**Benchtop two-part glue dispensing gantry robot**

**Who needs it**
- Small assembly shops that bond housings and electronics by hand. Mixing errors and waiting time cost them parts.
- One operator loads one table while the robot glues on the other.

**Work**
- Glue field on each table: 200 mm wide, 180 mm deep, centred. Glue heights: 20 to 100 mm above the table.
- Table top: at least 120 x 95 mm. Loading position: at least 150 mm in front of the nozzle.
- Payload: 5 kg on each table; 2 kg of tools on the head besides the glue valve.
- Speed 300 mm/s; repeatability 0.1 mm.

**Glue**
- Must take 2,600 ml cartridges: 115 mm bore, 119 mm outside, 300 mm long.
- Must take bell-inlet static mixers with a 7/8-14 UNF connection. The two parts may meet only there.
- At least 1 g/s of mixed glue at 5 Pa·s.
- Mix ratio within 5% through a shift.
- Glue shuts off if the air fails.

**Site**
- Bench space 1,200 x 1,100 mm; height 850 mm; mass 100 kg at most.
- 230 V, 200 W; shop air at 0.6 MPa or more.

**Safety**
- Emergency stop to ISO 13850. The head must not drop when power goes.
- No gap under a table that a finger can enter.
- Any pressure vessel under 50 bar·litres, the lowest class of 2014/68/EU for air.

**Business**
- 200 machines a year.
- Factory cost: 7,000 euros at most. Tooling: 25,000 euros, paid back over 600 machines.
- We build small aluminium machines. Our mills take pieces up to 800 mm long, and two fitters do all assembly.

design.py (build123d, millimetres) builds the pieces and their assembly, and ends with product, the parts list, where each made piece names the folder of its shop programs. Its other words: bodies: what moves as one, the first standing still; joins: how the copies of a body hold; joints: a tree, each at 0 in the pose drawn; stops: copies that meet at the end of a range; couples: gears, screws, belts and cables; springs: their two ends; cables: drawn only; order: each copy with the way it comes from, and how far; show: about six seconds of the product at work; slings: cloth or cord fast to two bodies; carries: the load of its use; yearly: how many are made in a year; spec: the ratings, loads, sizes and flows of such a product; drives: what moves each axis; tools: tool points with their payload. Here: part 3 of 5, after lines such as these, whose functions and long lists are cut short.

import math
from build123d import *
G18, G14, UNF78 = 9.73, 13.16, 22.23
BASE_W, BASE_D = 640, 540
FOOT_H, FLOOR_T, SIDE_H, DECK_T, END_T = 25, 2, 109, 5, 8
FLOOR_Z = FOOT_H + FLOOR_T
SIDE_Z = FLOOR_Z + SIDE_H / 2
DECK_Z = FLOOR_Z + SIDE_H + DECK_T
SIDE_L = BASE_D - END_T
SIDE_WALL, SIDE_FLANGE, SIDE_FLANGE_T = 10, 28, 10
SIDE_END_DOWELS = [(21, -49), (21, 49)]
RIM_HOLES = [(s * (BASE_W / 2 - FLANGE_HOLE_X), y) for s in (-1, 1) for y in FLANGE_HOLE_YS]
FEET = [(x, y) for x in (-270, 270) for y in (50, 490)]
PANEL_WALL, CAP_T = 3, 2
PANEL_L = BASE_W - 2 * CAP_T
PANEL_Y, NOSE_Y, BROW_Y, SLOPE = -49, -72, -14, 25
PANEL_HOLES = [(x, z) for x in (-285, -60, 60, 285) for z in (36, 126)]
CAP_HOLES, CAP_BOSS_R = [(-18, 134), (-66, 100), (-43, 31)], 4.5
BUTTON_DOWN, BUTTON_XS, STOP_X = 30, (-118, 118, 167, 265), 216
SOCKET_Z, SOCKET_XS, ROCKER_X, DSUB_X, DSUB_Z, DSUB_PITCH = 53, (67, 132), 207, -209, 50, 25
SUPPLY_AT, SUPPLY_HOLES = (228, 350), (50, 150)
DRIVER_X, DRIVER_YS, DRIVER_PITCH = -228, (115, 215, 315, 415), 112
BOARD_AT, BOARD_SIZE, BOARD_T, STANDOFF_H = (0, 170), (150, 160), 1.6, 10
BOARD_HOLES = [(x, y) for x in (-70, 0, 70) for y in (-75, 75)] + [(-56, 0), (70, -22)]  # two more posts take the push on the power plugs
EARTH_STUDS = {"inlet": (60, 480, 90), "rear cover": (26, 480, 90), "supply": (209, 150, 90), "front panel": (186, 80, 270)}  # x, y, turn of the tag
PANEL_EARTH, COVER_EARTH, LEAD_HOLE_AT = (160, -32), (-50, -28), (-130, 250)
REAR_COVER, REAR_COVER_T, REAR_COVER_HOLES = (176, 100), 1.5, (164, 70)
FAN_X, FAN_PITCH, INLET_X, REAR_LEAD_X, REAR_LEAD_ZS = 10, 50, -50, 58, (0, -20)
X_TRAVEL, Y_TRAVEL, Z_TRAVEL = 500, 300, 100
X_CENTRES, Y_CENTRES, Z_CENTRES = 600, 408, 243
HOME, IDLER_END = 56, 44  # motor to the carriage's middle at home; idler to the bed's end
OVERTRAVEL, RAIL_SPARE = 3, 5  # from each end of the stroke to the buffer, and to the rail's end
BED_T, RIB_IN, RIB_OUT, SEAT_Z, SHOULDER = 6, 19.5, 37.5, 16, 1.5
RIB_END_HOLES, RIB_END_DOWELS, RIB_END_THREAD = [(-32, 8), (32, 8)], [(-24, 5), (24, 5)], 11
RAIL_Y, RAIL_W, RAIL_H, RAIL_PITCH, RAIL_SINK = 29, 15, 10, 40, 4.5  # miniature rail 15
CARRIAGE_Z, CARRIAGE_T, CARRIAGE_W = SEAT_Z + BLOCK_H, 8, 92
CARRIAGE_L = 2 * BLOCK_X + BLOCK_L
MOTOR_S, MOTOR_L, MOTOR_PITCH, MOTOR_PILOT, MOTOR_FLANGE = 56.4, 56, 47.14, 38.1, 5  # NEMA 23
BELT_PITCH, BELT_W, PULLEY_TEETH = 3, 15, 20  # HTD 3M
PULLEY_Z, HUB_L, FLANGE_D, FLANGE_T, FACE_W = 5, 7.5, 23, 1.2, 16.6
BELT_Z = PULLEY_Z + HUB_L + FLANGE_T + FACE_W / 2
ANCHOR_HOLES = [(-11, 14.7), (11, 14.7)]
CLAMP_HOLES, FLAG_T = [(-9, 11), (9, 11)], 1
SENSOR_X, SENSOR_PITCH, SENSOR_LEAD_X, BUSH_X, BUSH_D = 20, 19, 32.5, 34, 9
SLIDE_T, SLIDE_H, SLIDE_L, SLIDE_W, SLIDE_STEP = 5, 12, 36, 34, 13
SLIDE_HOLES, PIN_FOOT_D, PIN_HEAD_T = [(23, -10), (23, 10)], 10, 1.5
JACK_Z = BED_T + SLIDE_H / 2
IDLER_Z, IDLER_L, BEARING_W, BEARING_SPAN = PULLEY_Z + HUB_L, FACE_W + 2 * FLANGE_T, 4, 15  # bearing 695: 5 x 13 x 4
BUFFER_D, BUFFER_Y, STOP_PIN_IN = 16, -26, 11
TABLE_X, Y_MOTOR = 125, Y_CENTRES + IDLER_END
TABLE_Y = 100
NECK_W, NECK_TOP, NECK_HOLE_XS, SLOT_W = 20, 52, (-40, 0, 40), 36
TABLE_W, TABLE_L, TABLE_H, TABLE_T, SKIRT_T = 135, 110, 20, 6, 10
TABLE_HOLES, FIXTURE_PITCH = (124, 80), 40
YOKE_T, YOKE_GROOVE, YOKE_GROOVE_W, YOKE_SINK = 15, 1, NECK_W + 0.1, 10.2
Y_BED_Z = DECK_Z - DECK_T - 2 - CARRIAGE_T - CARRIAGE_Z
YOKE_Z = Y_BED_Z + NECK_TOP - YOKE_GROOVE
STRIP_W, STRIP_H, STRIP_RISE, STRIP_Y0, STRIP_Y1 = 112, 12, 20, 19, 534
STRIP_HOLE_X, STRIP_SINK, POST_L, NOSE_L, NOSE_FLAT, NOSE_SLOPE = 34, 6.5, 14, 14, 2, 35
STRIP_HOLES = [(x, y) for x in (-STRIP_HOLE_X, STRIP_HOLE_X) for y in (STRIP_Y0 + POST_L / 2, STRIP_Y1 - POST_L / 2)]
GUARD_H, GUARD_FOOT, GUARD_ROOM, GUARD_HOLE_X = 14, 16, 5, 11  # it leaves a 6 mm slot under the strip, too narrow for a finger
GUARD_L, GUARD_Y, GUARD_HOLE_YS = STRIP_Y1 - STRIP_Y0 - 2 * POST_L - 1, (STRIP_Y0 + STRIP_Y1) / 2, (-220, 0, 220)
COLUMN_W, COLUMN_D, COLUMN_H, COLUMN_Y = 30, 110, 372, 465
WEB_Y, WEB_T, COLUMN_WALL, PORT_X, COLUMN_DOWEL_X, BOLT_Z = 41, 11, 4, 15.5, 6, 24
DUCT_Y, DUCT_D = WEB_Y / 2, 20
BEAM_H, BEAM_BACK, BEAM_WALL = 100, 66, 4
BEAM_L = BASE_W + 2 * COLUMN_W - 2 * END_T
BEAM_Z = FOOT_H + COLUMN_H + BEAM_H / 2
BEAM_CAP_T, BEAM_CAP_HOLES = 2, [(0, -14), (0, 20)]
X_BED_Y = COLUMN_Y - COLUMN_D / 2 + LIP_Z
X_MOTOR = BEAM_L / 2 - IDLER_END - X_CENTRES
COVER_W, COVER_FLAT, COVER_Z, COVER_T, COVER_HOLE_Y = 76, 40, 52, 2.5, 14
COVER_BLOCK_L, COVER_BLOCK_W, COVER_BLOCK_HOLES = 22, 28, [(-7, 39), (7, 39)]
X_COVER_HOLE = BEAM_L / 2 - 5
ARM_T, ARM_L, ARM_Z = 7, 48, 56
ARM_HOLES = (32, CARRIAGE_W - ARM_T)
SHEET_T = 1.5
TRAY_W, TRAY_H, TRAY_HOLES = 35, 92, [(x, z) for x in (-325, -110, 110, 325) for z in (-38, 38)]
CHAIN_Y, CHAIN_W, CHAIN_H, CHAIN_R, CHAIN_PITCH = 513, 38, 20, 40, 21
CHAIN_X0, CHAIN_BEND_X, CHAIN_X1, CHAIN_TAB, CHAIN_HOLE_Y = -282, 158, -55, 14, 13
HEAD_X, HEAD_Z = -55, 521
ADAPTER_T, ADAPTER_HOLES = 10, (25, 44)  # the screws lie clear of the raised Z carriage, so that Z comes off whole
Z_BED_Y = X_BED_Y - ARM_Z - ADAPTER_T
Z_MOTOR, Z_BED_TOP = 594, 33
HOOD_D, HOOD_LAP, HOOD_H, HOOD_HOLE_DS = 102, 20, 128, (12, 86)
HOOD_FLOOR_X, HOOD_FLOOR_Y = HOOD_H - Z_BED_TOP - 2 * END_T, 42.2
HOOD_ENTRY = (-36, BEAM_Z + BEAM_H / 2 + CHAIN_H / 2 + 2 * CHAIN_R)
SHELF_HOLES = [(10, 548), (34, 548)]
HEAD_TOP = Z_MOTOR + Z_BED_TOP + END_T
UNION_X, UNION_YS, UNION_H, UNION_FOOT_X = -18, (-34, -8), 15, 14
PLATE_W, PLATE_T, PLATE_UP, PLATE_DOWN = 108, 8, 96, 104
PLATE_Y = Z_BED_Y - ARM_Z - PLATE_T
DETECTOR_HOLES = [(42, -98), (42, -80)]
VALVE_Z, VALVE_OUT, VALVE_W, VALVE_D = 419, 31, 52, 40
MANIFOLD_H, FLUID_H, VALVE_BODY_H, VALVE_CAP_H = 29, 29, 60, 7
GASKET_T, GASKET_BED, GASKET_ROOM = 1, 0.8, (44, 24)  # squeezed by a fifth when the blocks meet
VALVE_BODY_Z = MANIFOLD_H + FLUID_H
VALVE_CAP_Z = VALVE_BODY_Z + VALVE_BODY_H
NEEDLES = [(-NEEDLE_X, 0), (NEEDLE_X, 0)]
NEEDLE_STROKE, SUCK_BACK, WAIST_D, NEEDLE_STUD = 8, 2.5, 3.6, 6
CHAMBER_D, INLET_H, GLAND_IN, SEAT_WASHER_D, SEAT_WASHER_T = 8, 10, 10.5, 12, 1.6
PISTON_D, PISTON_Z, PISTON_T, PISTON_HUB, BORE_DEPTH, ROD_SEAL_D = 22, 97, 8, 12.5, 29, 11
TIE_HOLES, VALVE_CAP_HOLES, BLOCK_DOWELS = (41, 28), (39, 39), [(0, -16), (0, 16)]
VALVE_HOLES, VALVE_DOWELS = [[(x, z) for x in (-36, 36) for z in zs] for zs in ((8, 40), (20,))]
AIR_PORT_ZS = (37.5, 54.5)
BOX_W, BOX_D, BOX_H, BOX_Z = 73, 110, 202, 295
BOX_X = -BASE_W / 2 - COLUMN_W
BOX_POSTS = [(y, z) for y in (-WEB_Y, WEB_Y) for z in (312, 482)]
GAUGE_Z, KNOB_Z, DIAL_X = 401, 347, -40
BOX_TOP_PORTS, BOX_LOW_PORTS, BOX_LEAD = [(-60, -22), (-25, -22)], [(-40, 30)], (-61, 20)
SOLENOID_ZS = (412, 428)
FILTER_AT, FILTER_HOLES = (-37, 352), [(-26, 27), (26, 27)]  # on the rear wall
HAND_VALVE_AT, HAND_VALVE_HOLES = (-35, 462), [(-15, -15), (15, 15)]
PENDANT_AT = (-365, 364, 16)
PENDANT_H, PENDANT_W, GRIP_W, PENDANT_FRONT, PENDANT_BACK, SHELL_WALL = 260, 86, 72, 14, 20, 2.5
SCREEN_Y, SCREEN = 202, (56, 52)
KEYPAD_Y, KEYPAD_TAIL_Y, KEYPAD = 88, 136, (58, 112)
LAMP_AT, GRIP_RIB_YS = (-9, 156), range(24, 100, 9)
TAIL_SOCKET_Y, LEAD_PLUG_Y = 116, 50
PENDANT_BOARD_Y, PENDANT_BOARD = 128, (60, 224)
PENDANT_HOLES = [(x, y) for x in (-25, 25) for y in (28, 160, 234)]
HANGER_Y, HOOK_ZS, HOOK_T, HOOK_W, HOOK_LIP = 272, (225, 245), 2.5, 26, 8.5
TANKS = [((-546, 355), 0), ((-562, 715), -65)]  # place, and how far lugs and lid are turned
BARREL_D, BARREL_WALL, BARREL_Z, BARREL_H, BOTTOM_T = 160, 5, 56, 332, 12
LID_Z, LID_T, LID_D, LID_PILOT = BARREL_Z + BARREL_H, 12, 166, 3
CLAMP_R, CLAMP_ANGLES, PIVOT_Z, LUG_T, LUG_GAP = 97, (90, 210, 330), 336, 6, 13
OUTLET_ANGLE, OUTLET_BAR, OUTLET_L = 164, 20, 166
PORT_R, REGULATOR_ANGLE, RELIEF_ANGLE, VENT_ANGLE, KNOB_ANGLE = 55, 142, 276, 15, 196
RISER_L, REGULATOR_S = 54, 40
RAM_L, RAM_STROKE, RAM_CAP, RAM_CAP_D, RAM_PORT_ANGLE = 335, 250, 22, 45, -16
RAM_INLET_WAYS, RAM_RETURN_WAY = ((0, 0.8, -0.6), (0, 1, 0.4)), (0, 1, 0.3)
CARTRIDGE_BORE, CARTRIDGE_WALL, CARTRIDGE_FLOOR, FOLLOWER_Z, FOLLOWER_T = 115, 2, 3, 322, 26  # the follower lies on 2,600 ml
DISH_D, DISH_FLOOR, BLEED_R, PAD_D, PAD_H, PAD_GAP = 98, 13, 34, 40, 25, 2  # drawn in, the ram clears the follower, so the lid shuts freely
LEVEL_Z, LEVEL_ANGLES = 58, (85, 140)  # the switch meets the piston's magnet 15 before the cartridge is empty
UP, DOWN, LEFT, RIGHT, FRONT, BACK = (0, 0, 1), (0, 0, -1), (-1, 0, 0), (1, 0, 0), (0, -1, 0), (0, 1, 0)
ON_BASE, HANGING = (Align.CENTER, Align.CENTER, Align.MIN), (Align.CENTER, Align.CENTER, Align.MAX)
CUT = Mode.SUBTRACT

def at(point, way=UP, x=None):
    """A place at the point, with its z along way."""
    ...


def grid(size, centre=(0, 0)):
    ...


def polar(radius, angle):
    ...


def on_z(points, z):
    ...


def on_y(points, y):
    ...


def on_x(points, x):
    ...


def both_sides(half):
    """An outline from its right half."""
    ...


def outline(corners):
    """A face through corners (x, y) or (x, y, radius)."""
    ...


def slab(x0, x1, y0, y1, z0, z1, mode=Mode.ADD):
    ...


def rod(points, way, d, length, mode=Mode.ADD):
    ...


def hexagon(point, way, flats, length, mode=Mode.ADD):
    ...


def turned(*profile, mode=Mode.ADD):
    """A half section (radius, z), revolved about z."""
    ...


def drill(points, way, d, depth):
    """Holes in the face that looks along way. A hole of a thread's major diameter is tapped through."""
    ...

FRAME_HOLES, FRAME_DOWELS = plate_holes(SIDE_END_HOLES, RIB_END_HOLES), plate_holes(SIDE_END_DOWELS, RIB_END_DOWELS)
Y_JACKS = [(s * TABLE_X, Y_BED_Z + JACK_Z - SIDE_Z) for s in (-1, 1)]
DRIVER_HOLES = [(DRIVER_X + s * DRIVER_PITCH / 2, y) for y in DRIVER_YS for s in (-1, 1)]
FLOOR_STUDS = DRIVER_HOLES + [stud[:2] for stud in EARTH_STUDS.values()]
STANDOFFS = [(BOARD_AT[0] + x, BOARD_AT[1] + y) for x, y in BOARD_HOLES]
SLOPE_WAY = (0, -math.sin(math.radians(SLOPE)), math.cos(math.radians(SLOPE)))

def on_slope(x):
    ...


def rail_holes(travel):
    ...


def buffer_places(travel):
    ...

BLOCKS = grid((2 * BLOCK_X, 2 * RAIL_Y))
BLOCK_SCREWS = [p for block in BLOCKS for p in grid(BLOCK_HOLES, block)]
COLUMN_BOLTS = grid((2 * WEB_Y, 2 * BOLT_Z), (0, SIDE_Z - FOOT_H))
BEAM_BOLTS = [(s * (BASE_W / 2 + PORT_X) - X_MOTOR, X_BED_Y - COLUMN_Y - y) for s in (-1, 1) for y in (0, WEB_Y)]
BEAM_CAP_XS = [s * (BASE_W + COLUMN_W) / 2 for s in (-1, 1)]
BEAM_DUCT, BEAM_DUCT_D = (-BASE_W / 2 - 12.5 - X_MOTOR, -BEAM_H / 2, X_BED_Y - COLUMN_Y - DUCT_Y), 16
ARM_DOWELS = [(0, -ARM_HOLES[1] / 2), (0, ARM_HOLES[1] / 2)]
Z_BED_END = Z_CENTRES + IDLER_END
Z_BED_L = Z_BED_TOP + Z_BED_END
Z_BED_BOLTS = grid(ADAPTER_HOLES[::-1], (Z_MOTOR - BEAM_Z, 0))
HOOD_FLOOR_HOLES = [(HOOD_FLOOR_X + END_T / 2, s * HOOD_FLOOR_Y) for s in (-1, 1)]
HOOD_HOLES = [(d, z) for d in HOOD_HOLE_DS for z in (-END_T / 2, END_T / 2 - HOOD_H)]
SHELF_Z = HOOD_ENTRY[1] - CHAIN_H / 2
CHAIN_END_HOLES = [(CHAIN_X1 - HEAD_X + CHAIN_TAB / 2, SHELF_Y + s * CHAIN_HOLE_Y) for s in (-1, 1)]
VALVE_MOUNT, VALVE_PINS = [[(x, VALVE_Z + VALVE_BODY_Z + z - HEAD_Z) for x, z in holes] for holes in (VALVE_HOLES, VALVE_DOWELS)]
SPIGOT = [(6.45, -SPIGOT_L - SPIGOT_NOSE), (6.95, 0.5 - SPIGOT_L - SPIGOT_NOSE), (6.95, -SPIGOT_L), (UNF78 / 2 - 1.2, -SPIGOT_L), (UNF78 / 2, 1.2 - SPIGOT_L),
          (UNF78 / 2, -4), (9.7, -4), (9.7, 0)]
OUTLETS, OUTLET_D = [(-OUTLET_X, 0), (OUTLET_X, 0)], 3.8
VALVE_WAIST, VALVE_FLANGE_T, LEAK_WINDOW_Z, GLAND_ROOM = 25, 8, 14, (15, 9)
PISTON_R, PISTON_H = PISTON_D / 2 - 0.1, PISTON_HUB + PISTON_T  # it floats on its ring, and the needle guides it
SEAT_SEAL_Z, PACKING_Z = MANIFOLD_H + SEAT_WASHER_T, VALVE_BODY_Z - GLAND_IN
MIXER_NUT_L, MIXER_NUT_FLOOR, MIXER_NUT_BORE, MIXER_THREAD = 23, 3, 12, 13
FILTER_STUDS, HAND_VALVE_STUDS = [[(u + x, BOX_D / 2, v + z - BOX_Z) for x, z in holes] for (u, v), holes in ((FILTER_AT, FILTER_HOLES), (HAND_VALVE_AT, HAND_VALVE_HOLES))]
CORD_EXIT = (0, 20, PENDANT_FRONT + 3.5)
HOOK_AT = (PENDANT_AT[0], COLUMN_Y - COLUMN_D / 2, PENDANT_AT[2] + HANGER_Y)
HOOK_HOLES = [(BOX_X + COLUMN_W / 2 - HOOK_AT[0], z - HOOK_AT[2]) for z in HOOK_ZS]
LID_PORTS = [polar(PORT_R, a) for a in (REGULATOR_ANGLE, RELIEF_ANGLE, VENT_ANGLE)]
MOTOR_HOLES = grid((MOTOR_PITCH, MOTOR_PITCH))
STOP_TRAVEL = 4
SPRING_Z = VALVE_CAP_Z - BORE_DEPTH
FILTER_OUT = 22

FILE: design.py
def make_riser():  # its union nut lets the regulator on and off without turning it
    with BuildPart() as nipple:
        rod([(0, 0, -9)], UP, G14, RISER_L + 18)
        hexagon((0, 0, 0), UP, 15, RISER_L)
        hexagon((0, 0, RISER_L - 22), UP, 19, 14)
        drill([(0, 0, -9)], DOWN, 7, RISER_L + 18)
    return nipple.part


def regulator_knob(start):
    turned((0, start), (18, start), (18, start + 14, 2), (15, start + 16), (14, start + 33, 3), (0, start + 33))
    rod([(*polar(15.5, a), start + 18) for a in range(0, 360, 45)], UP, 4, 16, CUT)


def make_tank_regulator():
    s = REGULATOR_S / 2
    with BuildPart() as regulator:
        extrude(outline(both_sides([(s, -s + 2, 7), (s, s - 2, 7)])), s - 3, both=True)
        rod([(0, 0, 0)], UP, 26, s + 8)
        regulator_knob(s + 8)
        turned((0, -s - 20), (14, -s - 20), (14, -s - 21), (15.5, -s - 21), (15.5, -s - 4, 3), (6, -s - 4), (6, 0), (0, 0))  # gauge
        for x, way in ((-s, LEFT), (s, RIGHT)):
            drill([(x, 0, 0)], way, G14, 10)
        drill([(s, 0, 0)], RIGHT, 6, 2 * s)
    return regulator.part


REGULATOR_PORTS = on_z([(0, -12), (-11, 10), (11, 10)], -46)  # in, out, gauge


def make_panel_regulator():
    with BuildPart() as regulator:
        extrude(outline(both_sides([(20, -20, 6), (20, 20, 6)])), -36)
        rod([(0, 0, 0)], UP, 30, 10)
        turned((0, 10), (14, 10), (13, 42, 3), (0, 42))
        rod([(*polar(14.5, a), 18) for a in range(0, 360, 45)], UP, 4, 25, CUT)
        rod(REGULATOR_PORTS, UP, 12, 10)
        drill(REGULATOR_PORTS, DOWN, 6, 20)
        drill([(0, 0, -22)], UP, 34, 6)
    return regulator.part


def make_gauge():
    with BuildPart() as gauge:
        turned((0, -38), (5, -38), (5, -24), (20, -24), (20, 0), (22.5, 0), (22.5, 8, 2), (19, 8), (19, 4), (0, 4))
        rod([(0, 0, 4)], UP, 4, 3)
        with Locations(Rot(0, 0, 40) * Pos(-5, 0, 6.5)):
            Box(22, 1.2, 0.6)  # pointer
    return gauge.part


def make_dial():
    with BuildPart() as dial:
        turned((2, 4), (19, 4), (19, 5), (2, 5))
        with Locations((0, 0, 5)), PolarLocations(16, 11, -45, 297):
            Box(3.5, 0.7, 0.6, mode=CUT)
    return dial.part


def make_solenoid_valve():
    with BuildPart() as valve:
        slab(-35, 42, -4.5, 22.5, 0, 18)
        slab(42, 76, -2, 20, 1, 17)  # coil
        slab(48, 68, 20, 34, 2, 16)  # plug
        rod([(x, 9, 18) for x in (-22, 0, 22)], UP, 11, 10)  # push-in ports: B, P, A
        rod([(x, -4.5, 9) for x in (-16, 16)], FRONT, 10, 6)  # silencers
        drill([(x, 9, 28) for x in (-22, 0, 22)], UP, 6, 10)
        drill([(z - sum(SOLENOID_ZS) / 2, 0, 18) for z in SOLENOID_ZS], UP, 3.3, 18)
    return valve.part


BALL_VALVE_L, STEM_Z, STEM_OUT = 33, 14, 14
HAND_VALVE_T, HAND_VALVE_PORTS = 18, [(30, 0, STEM_Z + z) for z in (-13, 0, 13)]  # supply, rams down, rams up


def valve_stem():
    rod([(0, 0, STEM_Z)], BACK, 12, STEM_OUT)
    rod([(0, STEM_OUT, STEM_Z)], BACK, 4, 5)
    rod([(0, STEM_OUT + 5, STEM_Z)], BACK, 7, 2)  # head of the screw that keeps the handle on


def make_hand_valve():
    with BuildPart() as valve:
        with Locations((0, 0, STEM_Z)):
            Box(40, HAND_VALVE_T, 40)
        valve_stem()
        rod(HAND_VALVE_PORTS, LEFT, 11, 10)
        drill(HAND_VALVE_PORTS, RIGHT, 6, 10)
        rod([(-20, 0, STEM_Z + z) for z in (-7, 7)], LEFT, 10, 6)  # silencers
        drill([(x, HAND_VALVE_T / 2, STEM_Z + z) for x, z in HAND_VALVE_HOLES], BACK, 3.3, HAND_VALVE_T)
    return valve.part


def make_ball_valve():
    with BuildPart() as valve:
        rod([(0, 0, 0)], DOWN, G14, 9)
        hexagon((0, 0, 0), UP, 20, BALL_VALVE_L)
        valve_stem()
        drill([(0, 0, BALL_VALVE_L)], UP, G14, 9)
        drill([(0, 0, BALL_VALVE_L)], UP, 8, BALL_VALVE_L + 9)
    return valve.part


def make_valve_handle():
    with BuildPart() as handle:
        Cylinder(7, 9, align=ON_BASE)
        extrude(Plane.XZ * outline([(-9, 2, 1), (19, 2, 1), (19, 14, 2), (-9, 14, 2)]), 2.5, both=True)
        drill([(0, 0, 0)], DOWN, 4, 5)
        drill([(0, 0, 5)], DOWN, 7, 2)
    return handle.part


def make_relief_valve():
    with BuildPart() as valve:
        turned((0, -9), (G14 / 2, -9), (G14 / 2, 0), (7, 0), (7, 24), (9, 24), (9, 30), (6.5, 31), (6, 38), (2, 40), (2, 46), (0, 46))
        hexagon((0, 0, 0), UP, 17, 7)
        drill([(0, 0, -9)], DOWN, 6, 18)
        drill([(7, 0, 17)], RIGHT, 4, 14)
    return valve.part


def make_vent_cock():
    with BuildPart() as cock:
        turned((0, -9), (G14 / 2, -9), (G14 / 2, 0), (8, 0), (8, 28), (4, 30), (4, 35), (6.5, 35), (6.5, 52, 1), (0, 52))
        hexagon((0, 0, 0), UP, 17, 8)
        drill([(0, 0, -9)], DOWN, 6, 18)
        drill([(8, 0, 18)], RIGHT, 3, 8)
    return cock.part


RAM_TUBE_R, RAM_PORT_ZS = 20.8, (RAM_CAP / 2, RAM_L - RAM_CAP / 2)
RAM_PORT_X, ROD_END, ROD_THREAD = RAM_CAP_D / 2 - 1.5, FOLLOWER_Z + DISH_FLOOR + PAD_GAP + PAD_H - LID_Z - LID_T, 24


def make_ram():
    r = RAM_CAP_D / 2
    with BuildPart() as ram:
        turned((8.05, -22), (14, -22), (15, -21), (15, 0), (r, 0), (r, RAM_CAP, 1), (RAM_TUBE_R, RAM_CAP), (RAM_TUBE_R, RAM_L - RAM_CAP), (r, RAM_L - RAM_CAP, 1), (r, RAM_L, 1),
               (13.5, RAM_L), (13.5, RAM_L + 28, 2), (0, RAM_L + 28), (0, RAM_L - RAM_CAP), (20, RAM_L - RAM_CAP), (20, RAM_CAP), (8.05, RAM_CAP))
        for s in (-1, 1):
            slab(-14, 14, s * 10, s * 14, RAM_L + 3, RAM_L + 28, CUT)
        slab(RAM_PORT_X, r, -r, r, 0, RAM_L, CUT)
        drill([(0, 14, RAM_L + 16)], BACK, 12, 28)
        drill([(RAM_PORT_X, 0, z) for z in RAM_PORT_ZS], RIGHT, G18, 7)
    return ram.part


def make_ram_rod():
    top, low = RAM_L - RAM_CAP, RAM_CAP + RAM_STROKE
    with BuildPart() as ram_rod:
        turned((0, ROD_END - ROD_THREAD), (6, ROD_END - ROD_THREAD), (6, ROD_END), (7.5, ROD_END), (8, ROD_END + 1.5), (8, low), (19.95, low), (19.95, top), (0, top))
    return ram_rod.part


SWITCH_T, SWITCH_L = 6, 22


def make_level_switch():
    with BuildPart() as switch:
        slab(RAM_TUBE_R, RAM_TUBE_R + SWITCH_T, -SWITCH_T / 2, SWITCH_T / 2, -SWITCH_L / 2, SWITCH_L / 2)
    return switch.part


def make_switch_band():  # drawn without its screw
    with BuildPart() as band:
        with BuildSketch():
            for t, mode in ((0.3, Mode.ADD), (0, CUT)):
                r, tip, half = RAM_TUBE_R + t, RAM_TUBE_R + SWITCH_T + t, SWITCH_T / 2 + t / 2
                Circle(r, mode=mode)
                Polygon((0, 0), polar(r, -45), (tip, -half), (tip, half), polar(r, 45), align=None, mode=mode)
        extrude(amount=3, both=True)
    return band.part


def make_cartridge():  # its glue is not drawn
    r, outer = CARTRIDGE_BORE / 2, CARTRIDGE_BORE / 2 + CARTRIDGE_WALL
    with BuildPart() as cartridge:
        turned((5, -10), (5.8, -10), (6.8, -8), (6.8, 0), (outer, 0, 2), (outer, 300), (r + 1, 300), (r, 295), (r, CARTRIDGE_FLOOR), (5, CARTRIDGE_FLOOR))
    return cartridge.part


def make_swing_bolt():
    with BuildPart() as bolt:
        rod([(0, -6, 0)], BACK, 20, 12)
        rod([(0, 0, 0)], UP, 10, 90)
        drill([(0, 6, 0)], BACK, 10.1, 12)
    return bolt.part


def make_ring_nut():
    with BuildPart() as nut:
        turned((0, 0), (11, 0), (11, 4), (8.5, 16), (0, 16))
        with Locations(at((0, 0, 30), FRONT, UP)):
            Torus(20, 3.5)
        drill([(0, 0, 0)], DOWN, 10, 20)
    return nut.part


PIN_GRIP = LUG_GAP + 2 * LUG_T + 0.5


def make_clevis_pin():
    with BuildPart() as pin:
        turned((0, -30), (4, -30), (5, -29), (5, -PIN_GRIP - 1.05), (4, -PIN_GRIP - 1.05), (4, -PIN_GRIP), (5, -PIN_GRIP), (5, 0), (8, 0), (8, 2), (7, 3), (0, 3))
    return pin.part


def make_e_clip():
    with BuildPart() as clip:
        with BuildSketch():
            Circle(8)
            Circle(4, mode=CUT)
            Polygon((0, 0), (9, -7), (9, 7), align=None, mode=CUT)
        extrude(amount=1)
    return clip.part


NOZZLE_L = 144


def make_mixer():
    floor = SPIGOT[0][1]
    with BuildPart() as mixer:
        turned((7, floor + 5), (9.5, floor + 5), (9.5, floor - 4), (5.8, floor - 4), (5.8, floor - 9), (4.6, floor - 14), (4.6, 16 - NOZZLE_L), (2, 6 - NOZZLE_L), (1.4, -NOZZLE_L),
               (0.8, -NOZZLE_L), (1.2, 6 - NOZZLE_L), (3.3, 16 - NOZZLE_L), (3.3, floor - 6), (5.4, floor), (7, floor))
        with Locations(*[Pos(0, 0, floor - 16 - 7.5 * k) * Rot(0, 0, 90 * k + 45) for k in range(12)]):  # mixing elements
            Box(7, 0.8, 7)
    return mixer.part


# Where each copy goes, in the order of assembly
# Needles, set screws and all screws of the axes and the head go in with medium thread locker, pipe threads with sealant.
# Self-clinching studs, nuts and standoffs are pressed until the sheet flows into their undercut; they are drawn plain

PLACES, BODIES, JOINS, ORDER, JOINTS, STOPS, COUPLES, DRIVES = {}, {"frame": []}, [], [], [], [], [], []
BENCHES = [ORDER]
ORIGIN = Location()


def spot(frame, point=(0, 0, 0)):
    return [round(v, 3) for v in (frame * Pos(*point)).position]


def heading(frame, way=UP):
    return [round(a - b, 6) for a, b in zip((frame * Pos(*way)).position, frame.position)]


def put(piece, places, way=UP, body="frame", together=False, **how):
    """Fits copies of a piece, each coming from way in its own coordinates, and gives their names."""
    names, steps = [], BENCHES[-1]
    for place in places if isinstance(places, list) else [places]:
        PLACES.setdefault(piece, []).append(place)
        name, side = f"{piece}-{len(PLACES[piece])}", heading(place, way)
        BODIES.setdefault(body, []).append(name)
        if together or names and steps[-1]["from"] == side:
            steps[-1]["put"].append(name)
        else:
            steps.append({"put": [name], "from": side, "travel": 60, **how})
        names.append(name)
    return names if isinstance(places, list) else names[0]


def screw_in(piece, frame, points, way=UP, body="frame", sunk=0):
    return put(piece, [frame * at(p, way) * Pos(0, 0, -sunk) for p in points], body=body, travel=float(piece.rpartition("x")[2]) + sunk + 2)


def begin_group():
    BENCHES.append([])


def end_group(name, side, travel=60, **how):
    ORDER.append({"group": name, "steps": BENCHES.pop()})
    BENCHES[-1].append({"put": ["@" + name], "from": list(side), "travel": travel, **how})


def join(kind, these, that):
    JOINS.extend([this, that, kind] for this in (these if isinstance(these, list) else [these]))

def build_axis(name, size, bed, frame, travel, centres, pose, fixed, moving, carriage):
    """Fits guides, motor, belt and carriage to a bed. pose: how far the carriage's middle stands from the motor."""
    rotor, idler, motor = f"{name} rotor", f"{name} idler", "Z motor" if size == "Z" else "Motor"
    middle, slide, wheel = HOME + travel / 2, frame * Pos(pose, 0, 0), frame * Pos(centres, 0, 0)
    put(f"{size} rail", [frame * Pos(middle, y, SEAT_Z) for y in (-RAIL_Y, RAIL_Y)], body=fixed)
    screw_in("Cap screw M3x12", frame, [(middle + x, y, SEAT_Z + RAIL_H) for x in rail_holes(travel) for y in (-RAIL_Y, RAIL_Y)], body=fixed, sunk=RAIL_SINK)
    put(f"{size} block", [slide * Pos(x, y, SEAT_Z) for x, y in BLOCKS if x < 0], LEFT, moving, travel=pose + CARRIAGE_L)
    stator = put(motor, frame, DOWN, fixed, travel=100)
    shaft = put(f"{motor} rotor", frame, body=rotor, together=True)
    if size == "Z":
        put("Z motor brake", frame * Pos(0, 0, -MOTOR_L), body=fixed, together=True)
    screw_in("Cap screw M4x16", frame, on_z(MOTOR_HOLES, -MOTOR_FLANGE), DOWN, fixed)
    put("Lead bush", frame * Pos(BUSH_X, 0, 0), body=fixed)
    put("Home sensor", frame * Pos(SENSOR_X, 0, BED_T), body=fixed)
    screw_in("Cap screw M3x8", frame, [(SENSOR_X, s * SENSOR_PITCH / 2, BED_T + 3) for s in (-1, 1)], body=fixed)

    # The belt is laid round both wheels on the bench and its ends are clamped in plain view; the loop then goes into the open bed from above.
    begin_group()
    begin_group()
    tread = put("Idler wheel", wheel * Pos(0, 0, IDLER_Z), body=idler)
    for z, way in ((IDLER_Z, DOWN), (IDLER_Z + BEARING_SPAN - BEARING_W, UP)):
        if way == UP:
            put("Bearing spacer", wheel * Pos(0, 0, IDLER_Z + BEARING_W), body=fixed)
        join("press", put("Bearing outer ring", wheel * Pos(0, 0, z), way, idler), tread)
        put("Bearing inner ring", wheel * Pos(0, 0, z), body=fixed, together=True)
    begin_group()
    foot = put("Idler slide", wheel * Pos(0, 0, BED_T), body=fixed)
    join("press", put("Idler pin", wheel * Pos(0, 0, BED_T), DOWN, fixed), foot)
    end_group(f"{name} tensioner", heading(frame, DOWN))
    put("Washer M3", wheel * Pos(0, 0, IDLER_Z + BEARING_SPAN), body=fixed)
    screw_in("Button screw M3x6", wheel, [(0, 0, IDLER_Z + BEARING_SPAN + 0.5)], body=fixed)
    end_group(idler, heading(frame))
    begin_group()
    pulley = put("Pulley", frame * Pos(0, 0, PULLEY_Z), body=rotor)
    put("Set screw M4x4", [frame * at((7.5, 0, PULLEY_Z + HUB_L / 2), RIGHT), frame * at((0, 8, PULLEY_Z + HUB_L / 2), BACK)], body=rotor, travel=6)
    end_group(f"{name} pulley", heading(frame))
    belt = put(f"{size} belt", frame * Pos(0, 0, BELT_Z), body=fixed, in_place="wound")
    anchor = put("Belt anchor", slide, BACK, moving)
    put("Belt clamp", slide, FRONT, moving, path=[heading(frame, (0, -3, 0)), heading(frame, (0, 0, 40))])
    put("Home flag", slide * at((0, FLAG_T / 2, 0), FRONT), BACK, moving)
    screw_in("Cap screw M3x16", slide, on_y(CLAMP_HOLES, -FLAG_T / 2), FRONT, moving)
    end_group(f"{name} belt loop", heading(frame))
    put(f"{size} block", [slide * Pos(x, y, SEAT_Z) for x, y in BLOCKS if x > 0], RIGHT, moving, travel=centres + IDLER_END - pose)
    screw_in("Cap screw M4x18", wheel, on_z(SLIDE_HOLES, BED_T + SLIDE_H), body=fixed)  # the jack screw sets 35 N in each run

    plate = put(carriage, slide * Pos(0, 0, CARRIAGE_Z), body=moving)
    screw_in("Cap screw M3x12", slide, on_z(ANCHOR_HOLES, CARRIAGE_Z + CARRIAGE_T), body=moving, sunk=3.2)
    screw_in("Cap screw M3x8", slide, on_z(BLOCK_SCREWS, CARRIAGE_Z + CARRIAGE_T), body=moving, sunk=3.2)
    pins = put("Dowel 8x35", [frame * Pos(x, y, SEAT_Z - STOP_PIN_IN) for x, y in buffer_places(travel)], body=fixed)
    buffers = put("Buffer", [frame * Pos(x, y, SEAT_Z) for x, y in buffer_places(travel)], body=fixed)
    for pin, buffer in zip(pins, buffers):
        join("press", [bed, buffer], pin)

    ends = [HOME - OVERTRAVEL - pose, HOME + travel + OVERTRAVEL - pose]
    JOINTS.append({"name": name, "type": "slide", "on": fixed, "moves": moving, "at": spot(slide, (0, 0, CARRIAGE_Z)), "axis": heading(frame, RIGHT), "range": ends})
    JOINTS.extend({"name": n, "type": "hinge", "on": fixed, "moves": n, "at": spot(f), "axis": heading(frame)} for n, f in ((rotor, frame), (idler, wheel)))
    STOPS.extend({"joint": name, "at": end, "between": [plate, buffer]} for end, buffer in zip(ends, buffers))
    COUPLES.append({"follows": rotor, "drive": name, "ratio": -360 / (PULLEY_TEETH * BELT_PITCH), "between": [pulley, anchor], "belt": belt})
    COUPLES.append({"follows": idler, "drive": rotor, "between": [tread, pulley], "belt": belt})
    # 1.2 N m holding on a pitch radius of 9.55 gives 126 N; half of it is rated
    DRIVES.append({"joint": name, "by": [stator, shaft], "rated": 63, "peak": 126, "speed": 300, "brake": size == "Z"})


X_AXIS = at((X_MOTOR, X_BED_Y, BEAM_Z), FRONT, RIGHT)
Y_AXES = [at((s * TABLE_X, Y_MOTOR, Y_BED_Z), UP, FRONT) for s in (-1, 1)]
Z_AXIS = at((HEAD_X, Z_BED_Y, Z_MOTOR), FRONT, DOWN)
X_POSE, Y_POSE, Z_POSE = HEAD_X - X_MOTOR, Y_MOTOR - TABLE_Y, Z_MOTOR - HEAD_Z
FRONT_PLATE, REAR_PLATE = at((0, 0, SIDE_Z), FRONT), at((0, SIDE_L, SIDE_Z), BACK, LEFT)
REAR = REAR_PLATE * Pos(0, 0, END_T)
BOARD = Pos(*BOARD_AT, FOOT_H + STANDOFF_H)
VALVE = Pos(HEAD_X, PLATE_Y - VALVE_OUT, VALVE_Z)
HOOD = Pos(HEAD_X, Z_BED_Y, HEAD_TOP)
UNIONS = HOOD * Pos(UNION_X, 0, 0)
AIR_BOX = Pos(BOX_X, COLUMN_Y, BOX_Z)
SOLENOID = at((BOX_X - SHEET_T, COLUMN_Y + WEB_Y, sum(SOLENOID_ZS) / 2), LEFT, DOWN)
GAUGE, REGULATOR = at((BOX_X + DIAL_X, COLUMN_Y - BOX_D / 2, GAUGE_Z), FRONT), at((BOX_X + DIAL_X, COLUMN_Y - BOX_D / 2 + SHEET_T, KNOB_Z), FRONT)
PENDANT = at(PENDANT_AT, FRONT)
FERRITE = at((-397, 256, 12), (-0.45, -0.9, 0), UP)
Y_PIECES = [at(p, (0.6, 0, 0.8), (0.8, 0, -0.6)) for p in ((-563, 400, 664), (-563, 800, 690))]
TANK_Y_PIECE, RETURN_Y_PIECE = at((-480, 560, 250), DOWN), at((-485, 525, 205), DOWN)
FILTER = Pos(BOX_X + FILTER_AT[0], COLUMN_Y + BOX_D / 2 + FILTER_OUT, FILTER_AT[1])
AIR_TEE = FILTER * at((REGULATOR_S / 2, 0, 0), RIGHT, UP)
HAND_VALVE = Pos(BOX_X + HAND_VALVE_AT[0], COLUMN_Y + (BOX_D + HAND_VALVE_T) / 2, HAND_VALVE_AT[1] - STEM_Z)

# Plugs on the control board: x, y, turn
POWER_PLUGS = {"supply": (66, 0, 90), **{f"{axis} power": (-66, 20 * k - 30, 270) for k, axis in enumerate(("Y1", "Y2", "Z", "X"))}}
SIGNAL_PLUGS = {**{f"{axis} step": (-48, 20 * k - 24, 90) for k, axis in enumerate(("Y1", "Y2", "Z", "X"))},
                **{name: (x, -71, 0) for name, x in zip(("serial", "left buttons", "right buttons", "line in", "line out", "stop"), (-52, -35, -18, 18, 35, 52))},
                **{name: (x, 71, 0) for name, x in zip(("tank level", "X home", "Z home", "brake", "valve", "fan"), (-50, -33, -16, 16, 33, 50))},
                **{name: (x, 59, 0) for name, x in zip(("pendant", "Y1 home", "detector", "Y2 home"), (-33, -16, 1, 18))}}
# Series and poles. Leads share a kind of plug only if supply, signals and ground lie on the same pins
PLUG_LEADS = {("XH", 2): ["fan"], ("XH", 3): ["X home", "Z home", "Y1 home", "Y2 home", "detector"], ("XH", 4): ["left buttons", "right buttons", "tank level"],
              ("XH", 5): ["stop"], ("PH", 2): ["brake"], ("PH", 3): ["serial"], ("PH", 4): ["Y1 step", "Y2 step", "Z step", "X step", "pendant"],
              ("PH", 5): ["line in"], ("PH", 6): ["line out"], ("VH", 2): ["valve"]}
PLUG_KIND = {lead: kind for kind, leads in PLUG_LEADS.items() for lead in leads}
PLUG_PIECE = {**dict.fromkeys(POWER_PLUGS, "Power plug"), **{lead: f"Signal plug {series}{poles}" for lead, (series, poles) in PLUG_KIND.items()}}


FLOOR_TAGS = {name: Pos(x, y, FLOOR_Z) * Rot(0, 0, turn) for name, (x, y, turn) in EARTH_STUDS.items()}
PANEL_TAG, COVER_TAG = Pos(*PANEL_EARTH, FOOT_H + PANEL_WALL), REAR * at((*COVER_EARTH, 0), DOWN)


def earth(tags):
    put("Toothed washer", tags, travel=12)
    put("Earth tag", [tag * Pos(0, 0, 0.5) for tag in tags], travel=12)
    put("Lock nut M4", [tag * Pos(0, 0, 1.3) for tag in tags], travel=12)


def dowel(piece, frame, points, way=UP, body="frame"):
    """Presses 3 mm dowels half way into a piece."""
    join("press", put("Dowel 3x10", [frame * at(p, way) * Pos(0, 0, -5) for p in points], body=body, travel=12), piece)


def build_base():
    put("Front plate", FRONT_PLATE)
    sides = []
    for k, frame in enumerate((Pos(-BASE_W / 2, 0, SIDE_Z), Pos(BASE_W / 2, 0, SIDE_Z) * Rot(0, 180, 0)), 1):
        begin_group()
        sides.append(put("Side", frame))
        for y, way in ((0, FRONT), (SIDE_L, BACK)):
            dowel(sides[-1], frame, on_y(SIDE_END_DOWELS, y), way)
        end_group(f"side {k}", BACK)
    put("Side bush", at((-BASE_W / 2, COLUMN_Y + DUCT_Y, SIDE_Z), RIGHT), travel=20)
    for k, frame in enumerate(Y_AXES, 1):
        begin_group()
        bed = put("Y bed", frame)
        for x, way in ((Y_MOTOR - SIDE_L, LEFT), (Y_MOTOR, RIGHT)):
            dowel(bed, frame, on_x(RIB_END_DOWELS, x), way)
        build_axis(f"Y{k}", "Y", bed, frame, Y_TRAVEL, Y_CENTRES, Y_POSE, "frame", f"table {k}", "Saddle")
        end_group(f"Y{k} module", BACK)
    put("Rear plate", REAR_PLATE)
    for plate in (FRONT_PLATE, REAR_PLATE):
        screw_in("Cap screw M5x12", plate, on_z(FRAME_HOLES, END_T), sunk=5.2)
    screw_in("Cap screw M4x25", FRONT_PLATE, on_z(Y_JACKS, END_T))

    begin_group()
    panel = put("Front panel", ORIGIN)
    buttons, stop = [at(on_slope(x), SLOPE_WAY) for x in BUTTON_XS], at(on_slope(STOP_X), SLOPE_WAY)
    behind = Pos(0, 0, -PANEL_WALL) * Rot(180, 0, 0)
    for button in buttons:  # the caps, the rocker and the fan's rotor move within their units and have no joints here
        put("Push button", button)
        put("Push button cap", button, together=True)
    put("Button nut", [b * behind for b in buttons], travel=32)
    parts = [put("Stop button", stop), put("Stop button head", stop, body="stop", together=True)]
    JOINTS.append({"name": "stop", "type": "slide", "on": "frame", "moves": "stop", "at": spot(stop), "axis": heading(stop, DOWN), "range": [0, STOP_TRAVEL], "holds_by": parts})
    put("Stop button nut", stop * behind, travel=40)
    for piece, x in zip(("Round socket", "Output socket"), SOCKET_XS):  # four pins in, five out: the plugs can't be swapped
        put(piece, at((x, PANEL_Y + PANEL_WALL, SOCKET_Z), FRONT), DOWN)
    put("Socket nut", [at((x, PANEL_Y, SOCKET_Z), FRONT) for x in SOCKET_XS])
    rocker = at((ROCKER_X, PANEL_Y, SOCKET_Z), FRONT)
    join("snap", put("Mains switch", rocker), panel)
    put("Mains switch rocker", rocker, together=True)
    dsub = at((DSUB_X, PANEL_Y, DSUB_Z), FRONT)
    put("Serial socket", dsub)
    screw_in("Button screw M3x6", dsub, [(s * DSUB_PITCH / 2, 0, 1) for s in (-1, 1)])
    join("press", put("Clinch stud", Pos(*PANEL_EARTH, FOOT_H), DOWN), panel)
    earth([PANEL_TAG])
    end_group("front panel", FRONT)
    screw_in("Cap screw M4x16", ORIGIN, on_y(PANEL_HOLES, 0), BACK)
    for x, way in ((-BASE_W / 2, LEFT), (BASE_W / 2, RIGHT)):
        put("Panel cap", at((min(x, PANEL_L / 2), 0, 0), RIGHT), (0, 0, way[0]))
        screw_in("Button screw M3x8", ORIGIN, on_x(CAP_HOLES, x), way)

    begin_group()
    pan = put("Floor pan", Pos(0, 0, FOOT_H))
    join("press", put("Clinch stud", [Pos(x, y, FOOT_H) for x, y in FLOOR_STUDS], DOWN), pan)
    join("press", put("Clinch standoff", [Pos(x, y, FOOT_H) for x, y in STANDOFFS], DOWN), pan)
    join("snap", put("Round strain relief", at((*LEAD_HOLE_AT, FOOT_H), DOWN)), pan)
    put("Foot", [Pos(x, y, FOOT_H) for x, y in FEET], DOWN)
    put("Nut M8", [Pos(x, y, FLOOR_Z) for x, y in FEET])
    put("Driver", [Pos(DRIVER_X, y, FLOOR_Z) for y in DRIVER_YS])
    put("Lock nut M4", [Pos(x, y, FLOOR_Z + 3) for x, y in DRIVER_HOLES])
    earth(list(FLOOR_TAGS.values()))
    put("Power supply", Pos(*SUPPLY_AT, FLOOR_Z))
    put("Terminal cover", Pos(*SUPPLY_AT, FLOOR_Z), together=True)
    screw_in("Button screw M4x5", ORIGIN, on_z(grid(SUPPLY_HOLES, SUPPLY_AT), FOOT_H), DOWN)  # the supply allows 3 mm of screw
    begin_group()
    board = put("Control board", BOARD)
    for k, (lead, (x, y, turn)) in enumerate({**POWER_PLUGS, **SIGNAL_PLUGS}.items()):
        join("solder", put(PLUG_PIECE[lead], BOARD * Pos(x, y, BOARD_T) * Rot(0, 0, turn), together=k > 0), board)
    end_group("control board", UP)
    screw_in("Button screw M3x6", BOARD, on_z(BOARD_HOLES, BOARD_T))
    end_group("floor", DOWN)
    screw_in("Button screw M4x10", ORIGIN, on_z(RIM_HOLES, FOOT_H), DOWN)

    begin_group()
    rear_cover = put("Rear cover", REAR)
    join("press", put("Clinch stud", COVER_TAG * Pos(0, 0, -REAR_COVER_T), DOWN), rear_cover)
    earth([COVER_TAG])
    fan, fan_holes = REAR * Pos(FAN_X, 0, 0) * Rot(180, 0, 0), grid((FAN_PITCH, FAN_PITCH))
    put("Fan", fan)
    put("Fan rotor", fan, together=True)
    screw_in("Cap screw M4x35", fan, on_z(fan_holes, -REAR_COVER_T), DOWN)
    put("Lock nut M4", [fan * Pos(x, y, 25) for x, y in fan_holes])
    join("snap", put("Mains inlet", REAR * Pos(INLET_X, 0, REAR_COVER_T)), rear_cover)
    join("snap", put("Flat strain relief", [REAR * Pos(REAR_LEAD_X, z, REAR_COVER_T) for z in REAR_LEAD_ZS]), rear_cover)
    end_group("rear cover", BACK)
    screw_in("Button screw M4x8", REAR, on_z(grid(REAR_COVER_HOLES), REAR_COVER_T))

    put("Deck", Pos(0, 0, DECK_Z - DECK_T))
    screw_in("Sunk screw M4x12", ORIGIN, on_z(RIM_HOLES, DECK_Z))
    for k, x in enumerate((-TABLE_X, TABLE_X), 1):
        yoke, strip, body = Pos(x, TABLE_Y, YOKE_Z), Pos(x, 0, DECK_Z + STRIP_RISE), f"table {k}"
        for guard in (Pos(x, GUARD_Y, DECK_Z) * Rot(0, 0, turn) * Pos(-STRIP_W / 2, 0, 0) for turn in (0, 180)):
            put("Slot guard", guard)
            screw_in("Button screw M3x6", guard, [(GUARD_HOLE_X, y, SHEET_T) for y in GUARD_HOLE_YS])
        put("Yoke", yoke, body=body)
        screw_in("Cap screw M5x12", yoke, [(0, y, YOKE_T) for y in NECK_HOLE_XS], body=body, sunk=YOKE_SINK)
        put("Strip nose", Pos(x, STRIP_HOLES[0][1], DECK_Z))
        put("Strip post", Pos(x, STRIP_HOLES[1][1], DECK_Z))
        put("Cover strip", strip)
        screw_in("Cap screw M4x30", strip, on_z(STRIP_HOLES, STRIP_H), sunk=STRIP_SINK)
        put("Table", yoke * Pos(0, 0, YOKE_T), body=body)
        screw_in("Cap screw M4x25", yoke, on_z(grid(TABLE_HOLES), YOKE_T + TABLE_H), body=body, sunk=4.2)
    return sides


def build_bridge(sides):
    for side, column in zip(sides, (Pos(-BASE_W / 2, COLUMN_Y, FOOT_H), Pos(BASE_W / 2, COLUMN_Y, FOOT_H) * Rot(0, 0, 180))):
        join("press", put("Dowel 5x20", [column * at((SIDE_WALL, 0, SIDE_Z - FOOT_H + z), LEFT) for z in (-BOLT_Z, BOLT_Z)]), side)
        post = put("Column", column, LEFT)
        screw_in("Cap screw M6x40", column, on_x(COLUMN_BOLTS, -COLUMN_W), LEFT)
        join("press", put("Dowel 5x20", column * Pos(-COLUMN_DOWEL_X, 0, COLUMN_H - 14)), post)
    begin_group()
    beam = put("Beam", X_AXIS)
    put("Beam bush", X_AXIS * at(BEAM_DUCT, BACK), path=[[0, 0, 10], [-30, 0, 0]])
    build_axis("X", "X", beam, X_AXIS, X_TRAVEL, X_CENTRES, X_POSE, "frame", "head", "Carriage")
    for k, end in enumerate((X_AXIS * Pos(-BEAM_L / 2 - X_MOTOR, 0, 0) * Rot(0, 0, 180), X_AXIS * Pos(BEAM_L / 2 - X_MOTOR, 0, 0)), 1):
        begin_group()
        put("Beam end", end)
        put("Cover block", end, LEFT)
        screw_in("Cap screw M4x12", end, on_x(COVER_BLOCK_HOLES, END_T), RIGHT, sunk=4.2)
        end_group(f"beam end {k}", heading(end, RIGHT))
        screw_in("Cap screw M5x12", end, on_x(RIB_END_HOLES, END_T), RIGHT, sunk=5.2)
    screw_in("Cap screw M4x20", end, [(END_T, 0, JACK_Z)], RIGHT, sunk=4.2)
    end_group("X module", UP)
    put("Cap screw M6x20", [X_AXIS * at(p, BACK) for p in on_y(BEAM_BOLTS, BEAM_WALL - BEAM_H / 2)], travel=BEAM_H + 20)
    for cap in (Pos(x, COLUMN_Y, BEAM_Z + BEAM_H / 2) for x in BEAM_CAP_XS):
        put("Beam cap", cap)
        screw_in("Button screw M4x8", cap, on_z(BEAM_CAP_HOLES, BEAM_CAP_T))
    middle = X_AXIS * Pos(-X_MOTOR, 0, 0)
    put("X cover", middle)
    screw_in("Button screw M3x8", middle, on_z(grid((2 * X_COVER_HOLE, 2 * COVER_HOLE_Y)), COVER_Z))
    tray = Pos(0, X_BED_Y + BEAM_BACK, BEAM_Z)
    put("Chain tray", tray, BACK)
    screw_in("Button screw M4x6", tray, on_y(TRAY_HOLES, SHEET_T), BACK)


def build_head():
    adapter = X_AXIS * Pos(X_POSE, 0, ARM_Z)
    dowel("Carriage-1", adapter, on_z(ARM_DOWELS, 0), body="head")
    put("Adapter", adapter, body="head")
    screw_in("Cap screw M4x16", adapter, on_z(grid(ARM_HOLES), ADAPTER_T), body="head", sunk=4.2)
    bed = put("Z bed", Z_AXIS, body="head")
    screw_in("Sunk screw M5x16", Z_AXIS, on_z(Z_BED_BOLTS, BED_T), body="head")
    put("Hood floor", Z_AXIS * Pos(HOOD_FLOOR_X, 0, 0), DOWN, "head")
    screw_in("Cap screw M3x12", Z_AXIS, on_z(HOOD_FLOOR_HOLES, BED_T), body="head")
    build_axis("Z", "Z", bed, Z_AXIS, Z_TRAVEL, Z_CENTRES, Z_POSE, "head", "slide", "Carriage")
    for piece, end in (("Z top", Z_AXIS * Pos(-Z_BED_TOP, 0, 0) * Rot(0, 0, 180)), ("Z foot", Z_AXIS * Pos(Z_BED_END, 0, 0))):
        put(piece, end, RIGHT, "head")
        screw_in("Cap screw M5x12", end, on_x(RIB_END_HOLES, END_T), RIGHT, "head", 5.2)
    screw_in("Cap screw M4x20", end, [(END_T, 0, JACK_Z)], RIGHT, "head", 4.2)
    middle = Z_AXIS * Pos(Z_BED_END - Z_BED_L / 2, 0, 0)
    put("Z cover", middle, body="head")
    screw_in("Button screw M3x8", middle, on_z(grid((Z_BED_L + END_T, 2 * COVER_HOLE_Y)), COVER_Z), body="head")

    begin_group()
    hood, shelf_at = put("Hood", HOOD, body="head"), Pos(HEAD_X, Z_BED_Y + HOOD_D, SHELF_Z)
    shelf_holes = [(x, z - SHELF_Z) for x, z in SHELF_HOLES]
    join("press", put("Clinch nut", [shelf_at * at(p, FRONT) for p in on_y(shelf_holes, -SHEET_T)], body="head"), hood)
    put("Grommet", HOOD * at((HOOD_ENTRY[0], HOOD_D, HOOD_ENTRY[1] - HEAD_TOP), BACK), body="head")
    shelf = put("Chain shelf", shelf_at, BACK, "head")
    join("press", put("Clinch nut", [shelf_at * at(p, DOWN) for p in on_z(CHAIN_END_HOLES, -SHEET_T)], body="head"), shelf)
    screw_in("Button screw M3x6", shelf_at, on_y(shelf_holes, SHEET_T), BACK, "head")
    end_group("hood", BACK, 130)
    put("Hood side", HOOD * Pos(BEAM_H / 2, 0, 0), RIGHT, "head")
    for s in (-1, 1):
        screw_in("Button screw M3x8", HOOD, on_x(HOOD_HOLES, s * (BEAM_H / 2 + SHEET_T)), (s, 0, 0), "head")
    beam_top = BEAM_Z + BEAM_H / 2
    put("Drag chain", Pos(CHAIN_BEND_X, CHAIN_Y, beam_top + CHAIN_H / 2 + CHAIN_R), BACK)
    screw_in("Button screw M3x6", ORIGIN, [(CHAIN_X0 - CHAIN_TAB / 2, CHAIN_Y - y, beam_top + 2) for y in (CHAIN_HOLE_Y, 4)])
    screw_in("Button screw M3x6", shelf_at, on_z(CHAIN_END_HOLES, 2), body="head")
    put("Union bracket", UNIONS, body="head")
    screw_in("Button screw M4x8", UNIONS, [(UNION_FOOT_X, y, SHEET_T) for y in UNION_YS], body="head")
    put("Glue union", [UNIONS * at((0, y, UNION_H), LEFT) for y in UNION_YS], body="head")  # their poppets keep one part from being driven up the other's line
    put("Glue union nut", [UNIONS * at((SHEET_T, y, UNION_H), RIGHT) for y in UNION_YS], body="head")

    plate = at((HEAD_X, PLATE_Y + PLATE_T, HEAD_Z), FRONT)
    dowel("Carriage-2", plate, [(y, x, 0) for x, y in ARM_DOWELS], body="slide")
    begin_group()
    dowel(put("Head plate", plate, body="slide"), plate, on_z(VALVE_PINS, PLATE_T), body="slide")
    end_group("head plate", FRONT)
    screw_in("Cap screw M4x12", plate, on_z(grid(ARM_HOLES[::-1]), PLATE_T), body="slide", sunk=4.2)
    put("Workpiece detector", plate * Pos(DETECTOR_HOLES[0][0], (DETECTOR_HOLES[0][1] + DETECTOR_HOLES[1][1]) / 2, PLATE_T), body="slide")
    screw_in("Cap screw M3x16", plate, on_z(DETECTOR_HOLES, PLATE_T + 11), body="slide")


GLUE_ELBOW, AIR_ELBOW, TANK_ELBOW = (G18, 8, 14, 22), (5, 6, 11, 18), (G14, 8, 14, 22)  # thread, tube, rise, reach
GLUE_INLETS = [VALVE * at((s * VALVE_W / 2, 0, MANIFOLD_H + INLET_H), (s, 0, 0), UP) for s in (-1, 1)]
AIR_INLETS = [VALVE * at((0, -VALVE_OUT, VALVE_BODY_Z + z), FRONT, way) for z, way in zip(AIR_PORT_ZS, (LEFT, RIGHT))]


def build_valve():
    def level(z, points=((0, 0),)):
        return [VALVE * Pos(x, y, z) for x, y in points]

    begin_group()
    body, = put("Valve body", level(VALVE_BODY_Z), body="slide")
    join("press", put("Rod seal", level(SPRING_Z - 4, NEEDLES), body="slide"), body)
    put("Valve spring", level(SPRING_Z, NEEDLES), body="slide")
    pistons = []
    for letter, place in zip("AB", level(PISTON_Z, NEEDLES)):
        needle = f"needle {letter}"
        begin_group()
        pistons.append(put("Piston", place, body=needle))
        put("Piston ring", place * Pos(0, 0, PISTON_HUB + PISTON_T / 2), body=needle)
        put("Needle", place, DOWN, needle)
        end_group(needle, UP, 100)
    put("Cap ring", level(VALVE_CAP_Z - 0.75), body="slide")
    put("Valve cap", level(VALVE_CAP_Z), body="slide")
    screw_in("Cap screw M3x16", VALVE, on_z(grid(VALVE_CAP_HOLES), VALVE_CAP_Z + VALVE_CAP_H), body="slide")
    put("Sealing nut", level(VALVE_CAP_Z + VALVE_CAP_H, NEEDLES), body="slide")
    # Each stroke screw sets its own part's suck-back between 28 and 70 mm3 and is locked by its nut; both are fixed at the most here
    stroke_screws = put("Stroke screw", level(PISTON_Z + PISTON_H, NEEDLES), body="slide")
    begin_group()
    block, = put("Fluid block", level(MANIFOLD_H), body="slide")
    for z, way in ((MANIFOLD_H, DOWN), (VALVE_BODY_Z, UP)):
        dowel(block, VALVE, on_z(BLOCK_DOWELS, z), way, "slide")
    put("Packing", [place * Rot(180, 0, 0) for place in level(PACKING_Z, NEEDLES)], DOWN, "slide")
    put("Gland", level(PACKING_Z, NEEDLES), body="slide")
    put("Packing", level(SEAT_SEAL_Z, NEEDLES), DOWN, "slide")
    put("Seat washer", level(MANIFOLD_H, NEEDLES), DOWN, "slide")
    end_group("fluid block", DOWN)
    begin_group()
    put("Manifold", level(0), body="slide")
    put("Jet", [VALVE * at(p, DOWN) for p in on_z(OUTLETS, SPIGOT[0][1])], body="slide", travel=10)
    put("Gasket", level(MANIFOLD_H - GASKET_BED), body="slide")
    end_group("manifold", DOWN)
    screw_in("Cap screw M4x60", VALVE, on_z(grid(TIE_HOLES), 0), DOWN, "slide", 6)
    put("Glue elbow", GLUE_INLETS, body="slide")
    put("Air elbow", AIR_INLETS, body="slide")
    end_group("valve", FRONT)
    screw_in("Cap screw M4x16", VALVE * Pos(0, 0, VALVE_BODY_Z), on_y(VALVE_HOLES, VALVE_OUT - VALVE_FLANGE_T), FRONT, "slide")
    put("Mixer", level(0), DOWN, "slide", travel=20)
    put("Mixer nut", level(SPIGOT[0][1] - 4 - MIXER_NUT_FLOOR), DOWN, "slide", travel=145)
    for letter, (x, y), piston, screw in zip("AB", NEEDLES, pistons, stroke_screws):
        name = f"valve {letter}"
        JOINTS.append({"name": name, "type": "slide", "on": "slide", "moves": f"needle {letter}", "at": spot(VALVE, (x, y, PISTON_Z)), "axis": DOWN, "range": [0, NEEDLE_STROKE]})
        STOPS.extend([{"joint": name, "at": 0, "between": [piston, screw]}, {"joint": name, "at": NEEDLE_STROKE, "between": [piston, body]}])
        DRIVES.append({"joint": name, "by": [body, piston], "rated": 62, "peak": 138, "speed": 160})  # 3.8 cm2 at 0.4 and 0.6 MPa, less the spring's 90 N


def build_air_box():
    begin_group()
    box, studs = put("Air box", AIR_BOX), [at((BOX_X, COLUMN_Y + WEB_Y, z), LEFT) for z in SOLENOID_ZS]
    join("press", put("Valve stud", studs, DOWN), box)
    for piece, points in (("Clinch stud", FILTER_STUDS), ("Valve stud", HAND_VALVE_STUDS)):
        join("press", put(piece, [AIR_BOX * at(p, BACK) * Pos(0, 0, -SHEET_T) for p in points], DOWN, travel=28), box)
    join("snap", put("Flat strain relief", AIR_BOX * at((*BOX_LEAD, 0), DOWN)), box)
    for points, z, way in ((BOX_TOP_PORTS, BOX_H, UP), (BOX_LOW_PORTS, 0, DOWN)):
        unions = [AIR_BOX * at(p, way) for p in on_z(points, z)]
        put("Air union", unions)
        put("Air union nut", [u * Pos(0, 0, -SHEET_T) * Rot(180, 0, 0) for u in unions], travel=25)
    put("Gauge", GAUGE)
    put("Gauge dial", GAUGE, together=True)
    put("Gauge nut", GAUGE * Pos(0, 0, -SHEET_T) * Rot(180, 0, 0), travel=45)
    put("Panel regulator", REGULATOR, DOWN, path=[[0, 45, 0], [-80, 0, 0]])
    put("Regulator nut", REGULATOR * Pos(0, 0, SHEET_T))
    end_group("air box", LEFT)
    put("Box standoff", [AIR_BOX * at((-SHEET_T, y, z - BOX_Z), LEFT) for y, z in BOX_POSTS], travel=90)
    put("Solenoid valve", SOLENOID, travel=90)
    put("Nut M3", [stud * Pos(0, 0, SHEET_T + 18) for stud in studs])
    lid = AIR_BOX * at((SHEET_T - BOX_W, 0, 0), LEFT, FRONT)
    put("Air box lid", lid)
    screw_in("Button screw M4x8", lid, [(y, z - BOX_Z, SHEET_T) for y, z in BOX_POSTS])
    # Shop air comes in at the main cock, which vents the machine; the filter regulator holds it at 0.6 MPa for rams, tanks and valve
    begin_group()
    put("Filter regulator", FILTER)
    inlet = FILTER * at((-REGULATOR_S / 2, 0, 0), LEFT, UP)
    cock("main air", "Main cock", inlet)
    put("Air fitting", inlet * Pos(0, 0, BALL_VALVE_L))
    put("Air tee", AIR_TEE)
    end_group("air supply", BACK)
    put("Lock nut M4", [FILTER * at(p, BACK) for p in on_y(FILTER_HOLES, -REGULATOR_S / 2)])
    cock("tank air", "Hand valve", HAND_VALVE, way=BACK)  # a quarter turn vents the tanks' feed and draws both rams back
    put("Nut M3", [AIR_BOX * at(p, BACK) * Pos(0, 0, HAND_VALVE_T) for p in HAND_VALVE_STUDS])

def build_pendant():
    hook = put("Pendant hook", Pos(*HOOK_AT), FRONT)
    screw_in("Button screw M4x10", Pos(*HOOK_AT), on_y(HOOK_HOLES, -HOOK_T), FRONT)
    begin_group()
    front = put("Pendant front", PENDANT)
    join("glue", put("Keypad", PENDANT * Pos(0, KEYPAD_Y, PENDANT_FRONT - 0.6)), front)
    join("snap", put("Round strain relief", PENDANT * Pos(*CORD_EXIT)), front)
    begin_group()
    board = put("Pendant board", PENDANT * Pos(0, PENDANT_BOARD_Y, -BOARD_T))
    for piece, place in (("Display", Pos(0, SCREEN_Y, 0)), ("Pendant lamp", Pos(*LAMP_AT, 0)), ("Tail socket", Pos(0, TAIL_SOCKET_Y, 0)), ("Lead plug", Pos(0, LEAD_PLUG_Y, 0) * Rot(0, 0, 180))):
        join("solder", put(piece, PENDANT * place), board)
    end_group("pendant board", BACK)
    back = put("Pendant back", PENDANT, DOWN)
    screw_in("Tapping screw 2.9x13", PENDANT, on_z(PENDANT_HOLES, -PENDANT_BACK), DOWN, sunk=PENDANT_BACK - 5)
    end_group("pendant", FRONT, path=[[0, 0, HOOK_LIP + 0.4], [0, -60, 0]])
    join("rests", back, hook)
    put("Ferrite", FERRITE, RIGHT)


def tank_frames(k):
    """The tank's foot, its lid's top, its outlet bar, its regulator and its ram."""
    (x, y), turn = TANKS[k]
    foot = Pos(x, y, 0)
    lid = foot * Pos(0, 0, LID_Z + LID_T) * Rot(0, 0, turn)
    regulator = lid * Pos(*LID_PORTS[0], RISER_L + REGULATOR_S / 2) * Rot(0, 0, KNOB_ANGLE)
    return foot, lid, foot * Pos(0, 0, BARREL_Z - OUTLET_BAR / 2) * Rot(0, 0, OUTLET_ANGLE), regulator, foot * Pos(0, 0, LID_Z + LID_T) * Rot(0, 0, RAM_PORT_ANGLE)


def ram_ports(k):
    """The speed controllers that send the ram up and down."""
    return [tank_frames(k)[4] * at((RAM_PORT_X, 0, z), RIGHT, way) for z, way in zip(RAM_PORT_ZS, (RAM_RETURN_WAY, RAM_INLET_WAYS[k]))]


def level_switch(k):
    return tank_frames(k)[4] * Rot(0, 0, LEVEL_ANGLES[k]) * Pos(0, 0, LEVEL_Z)
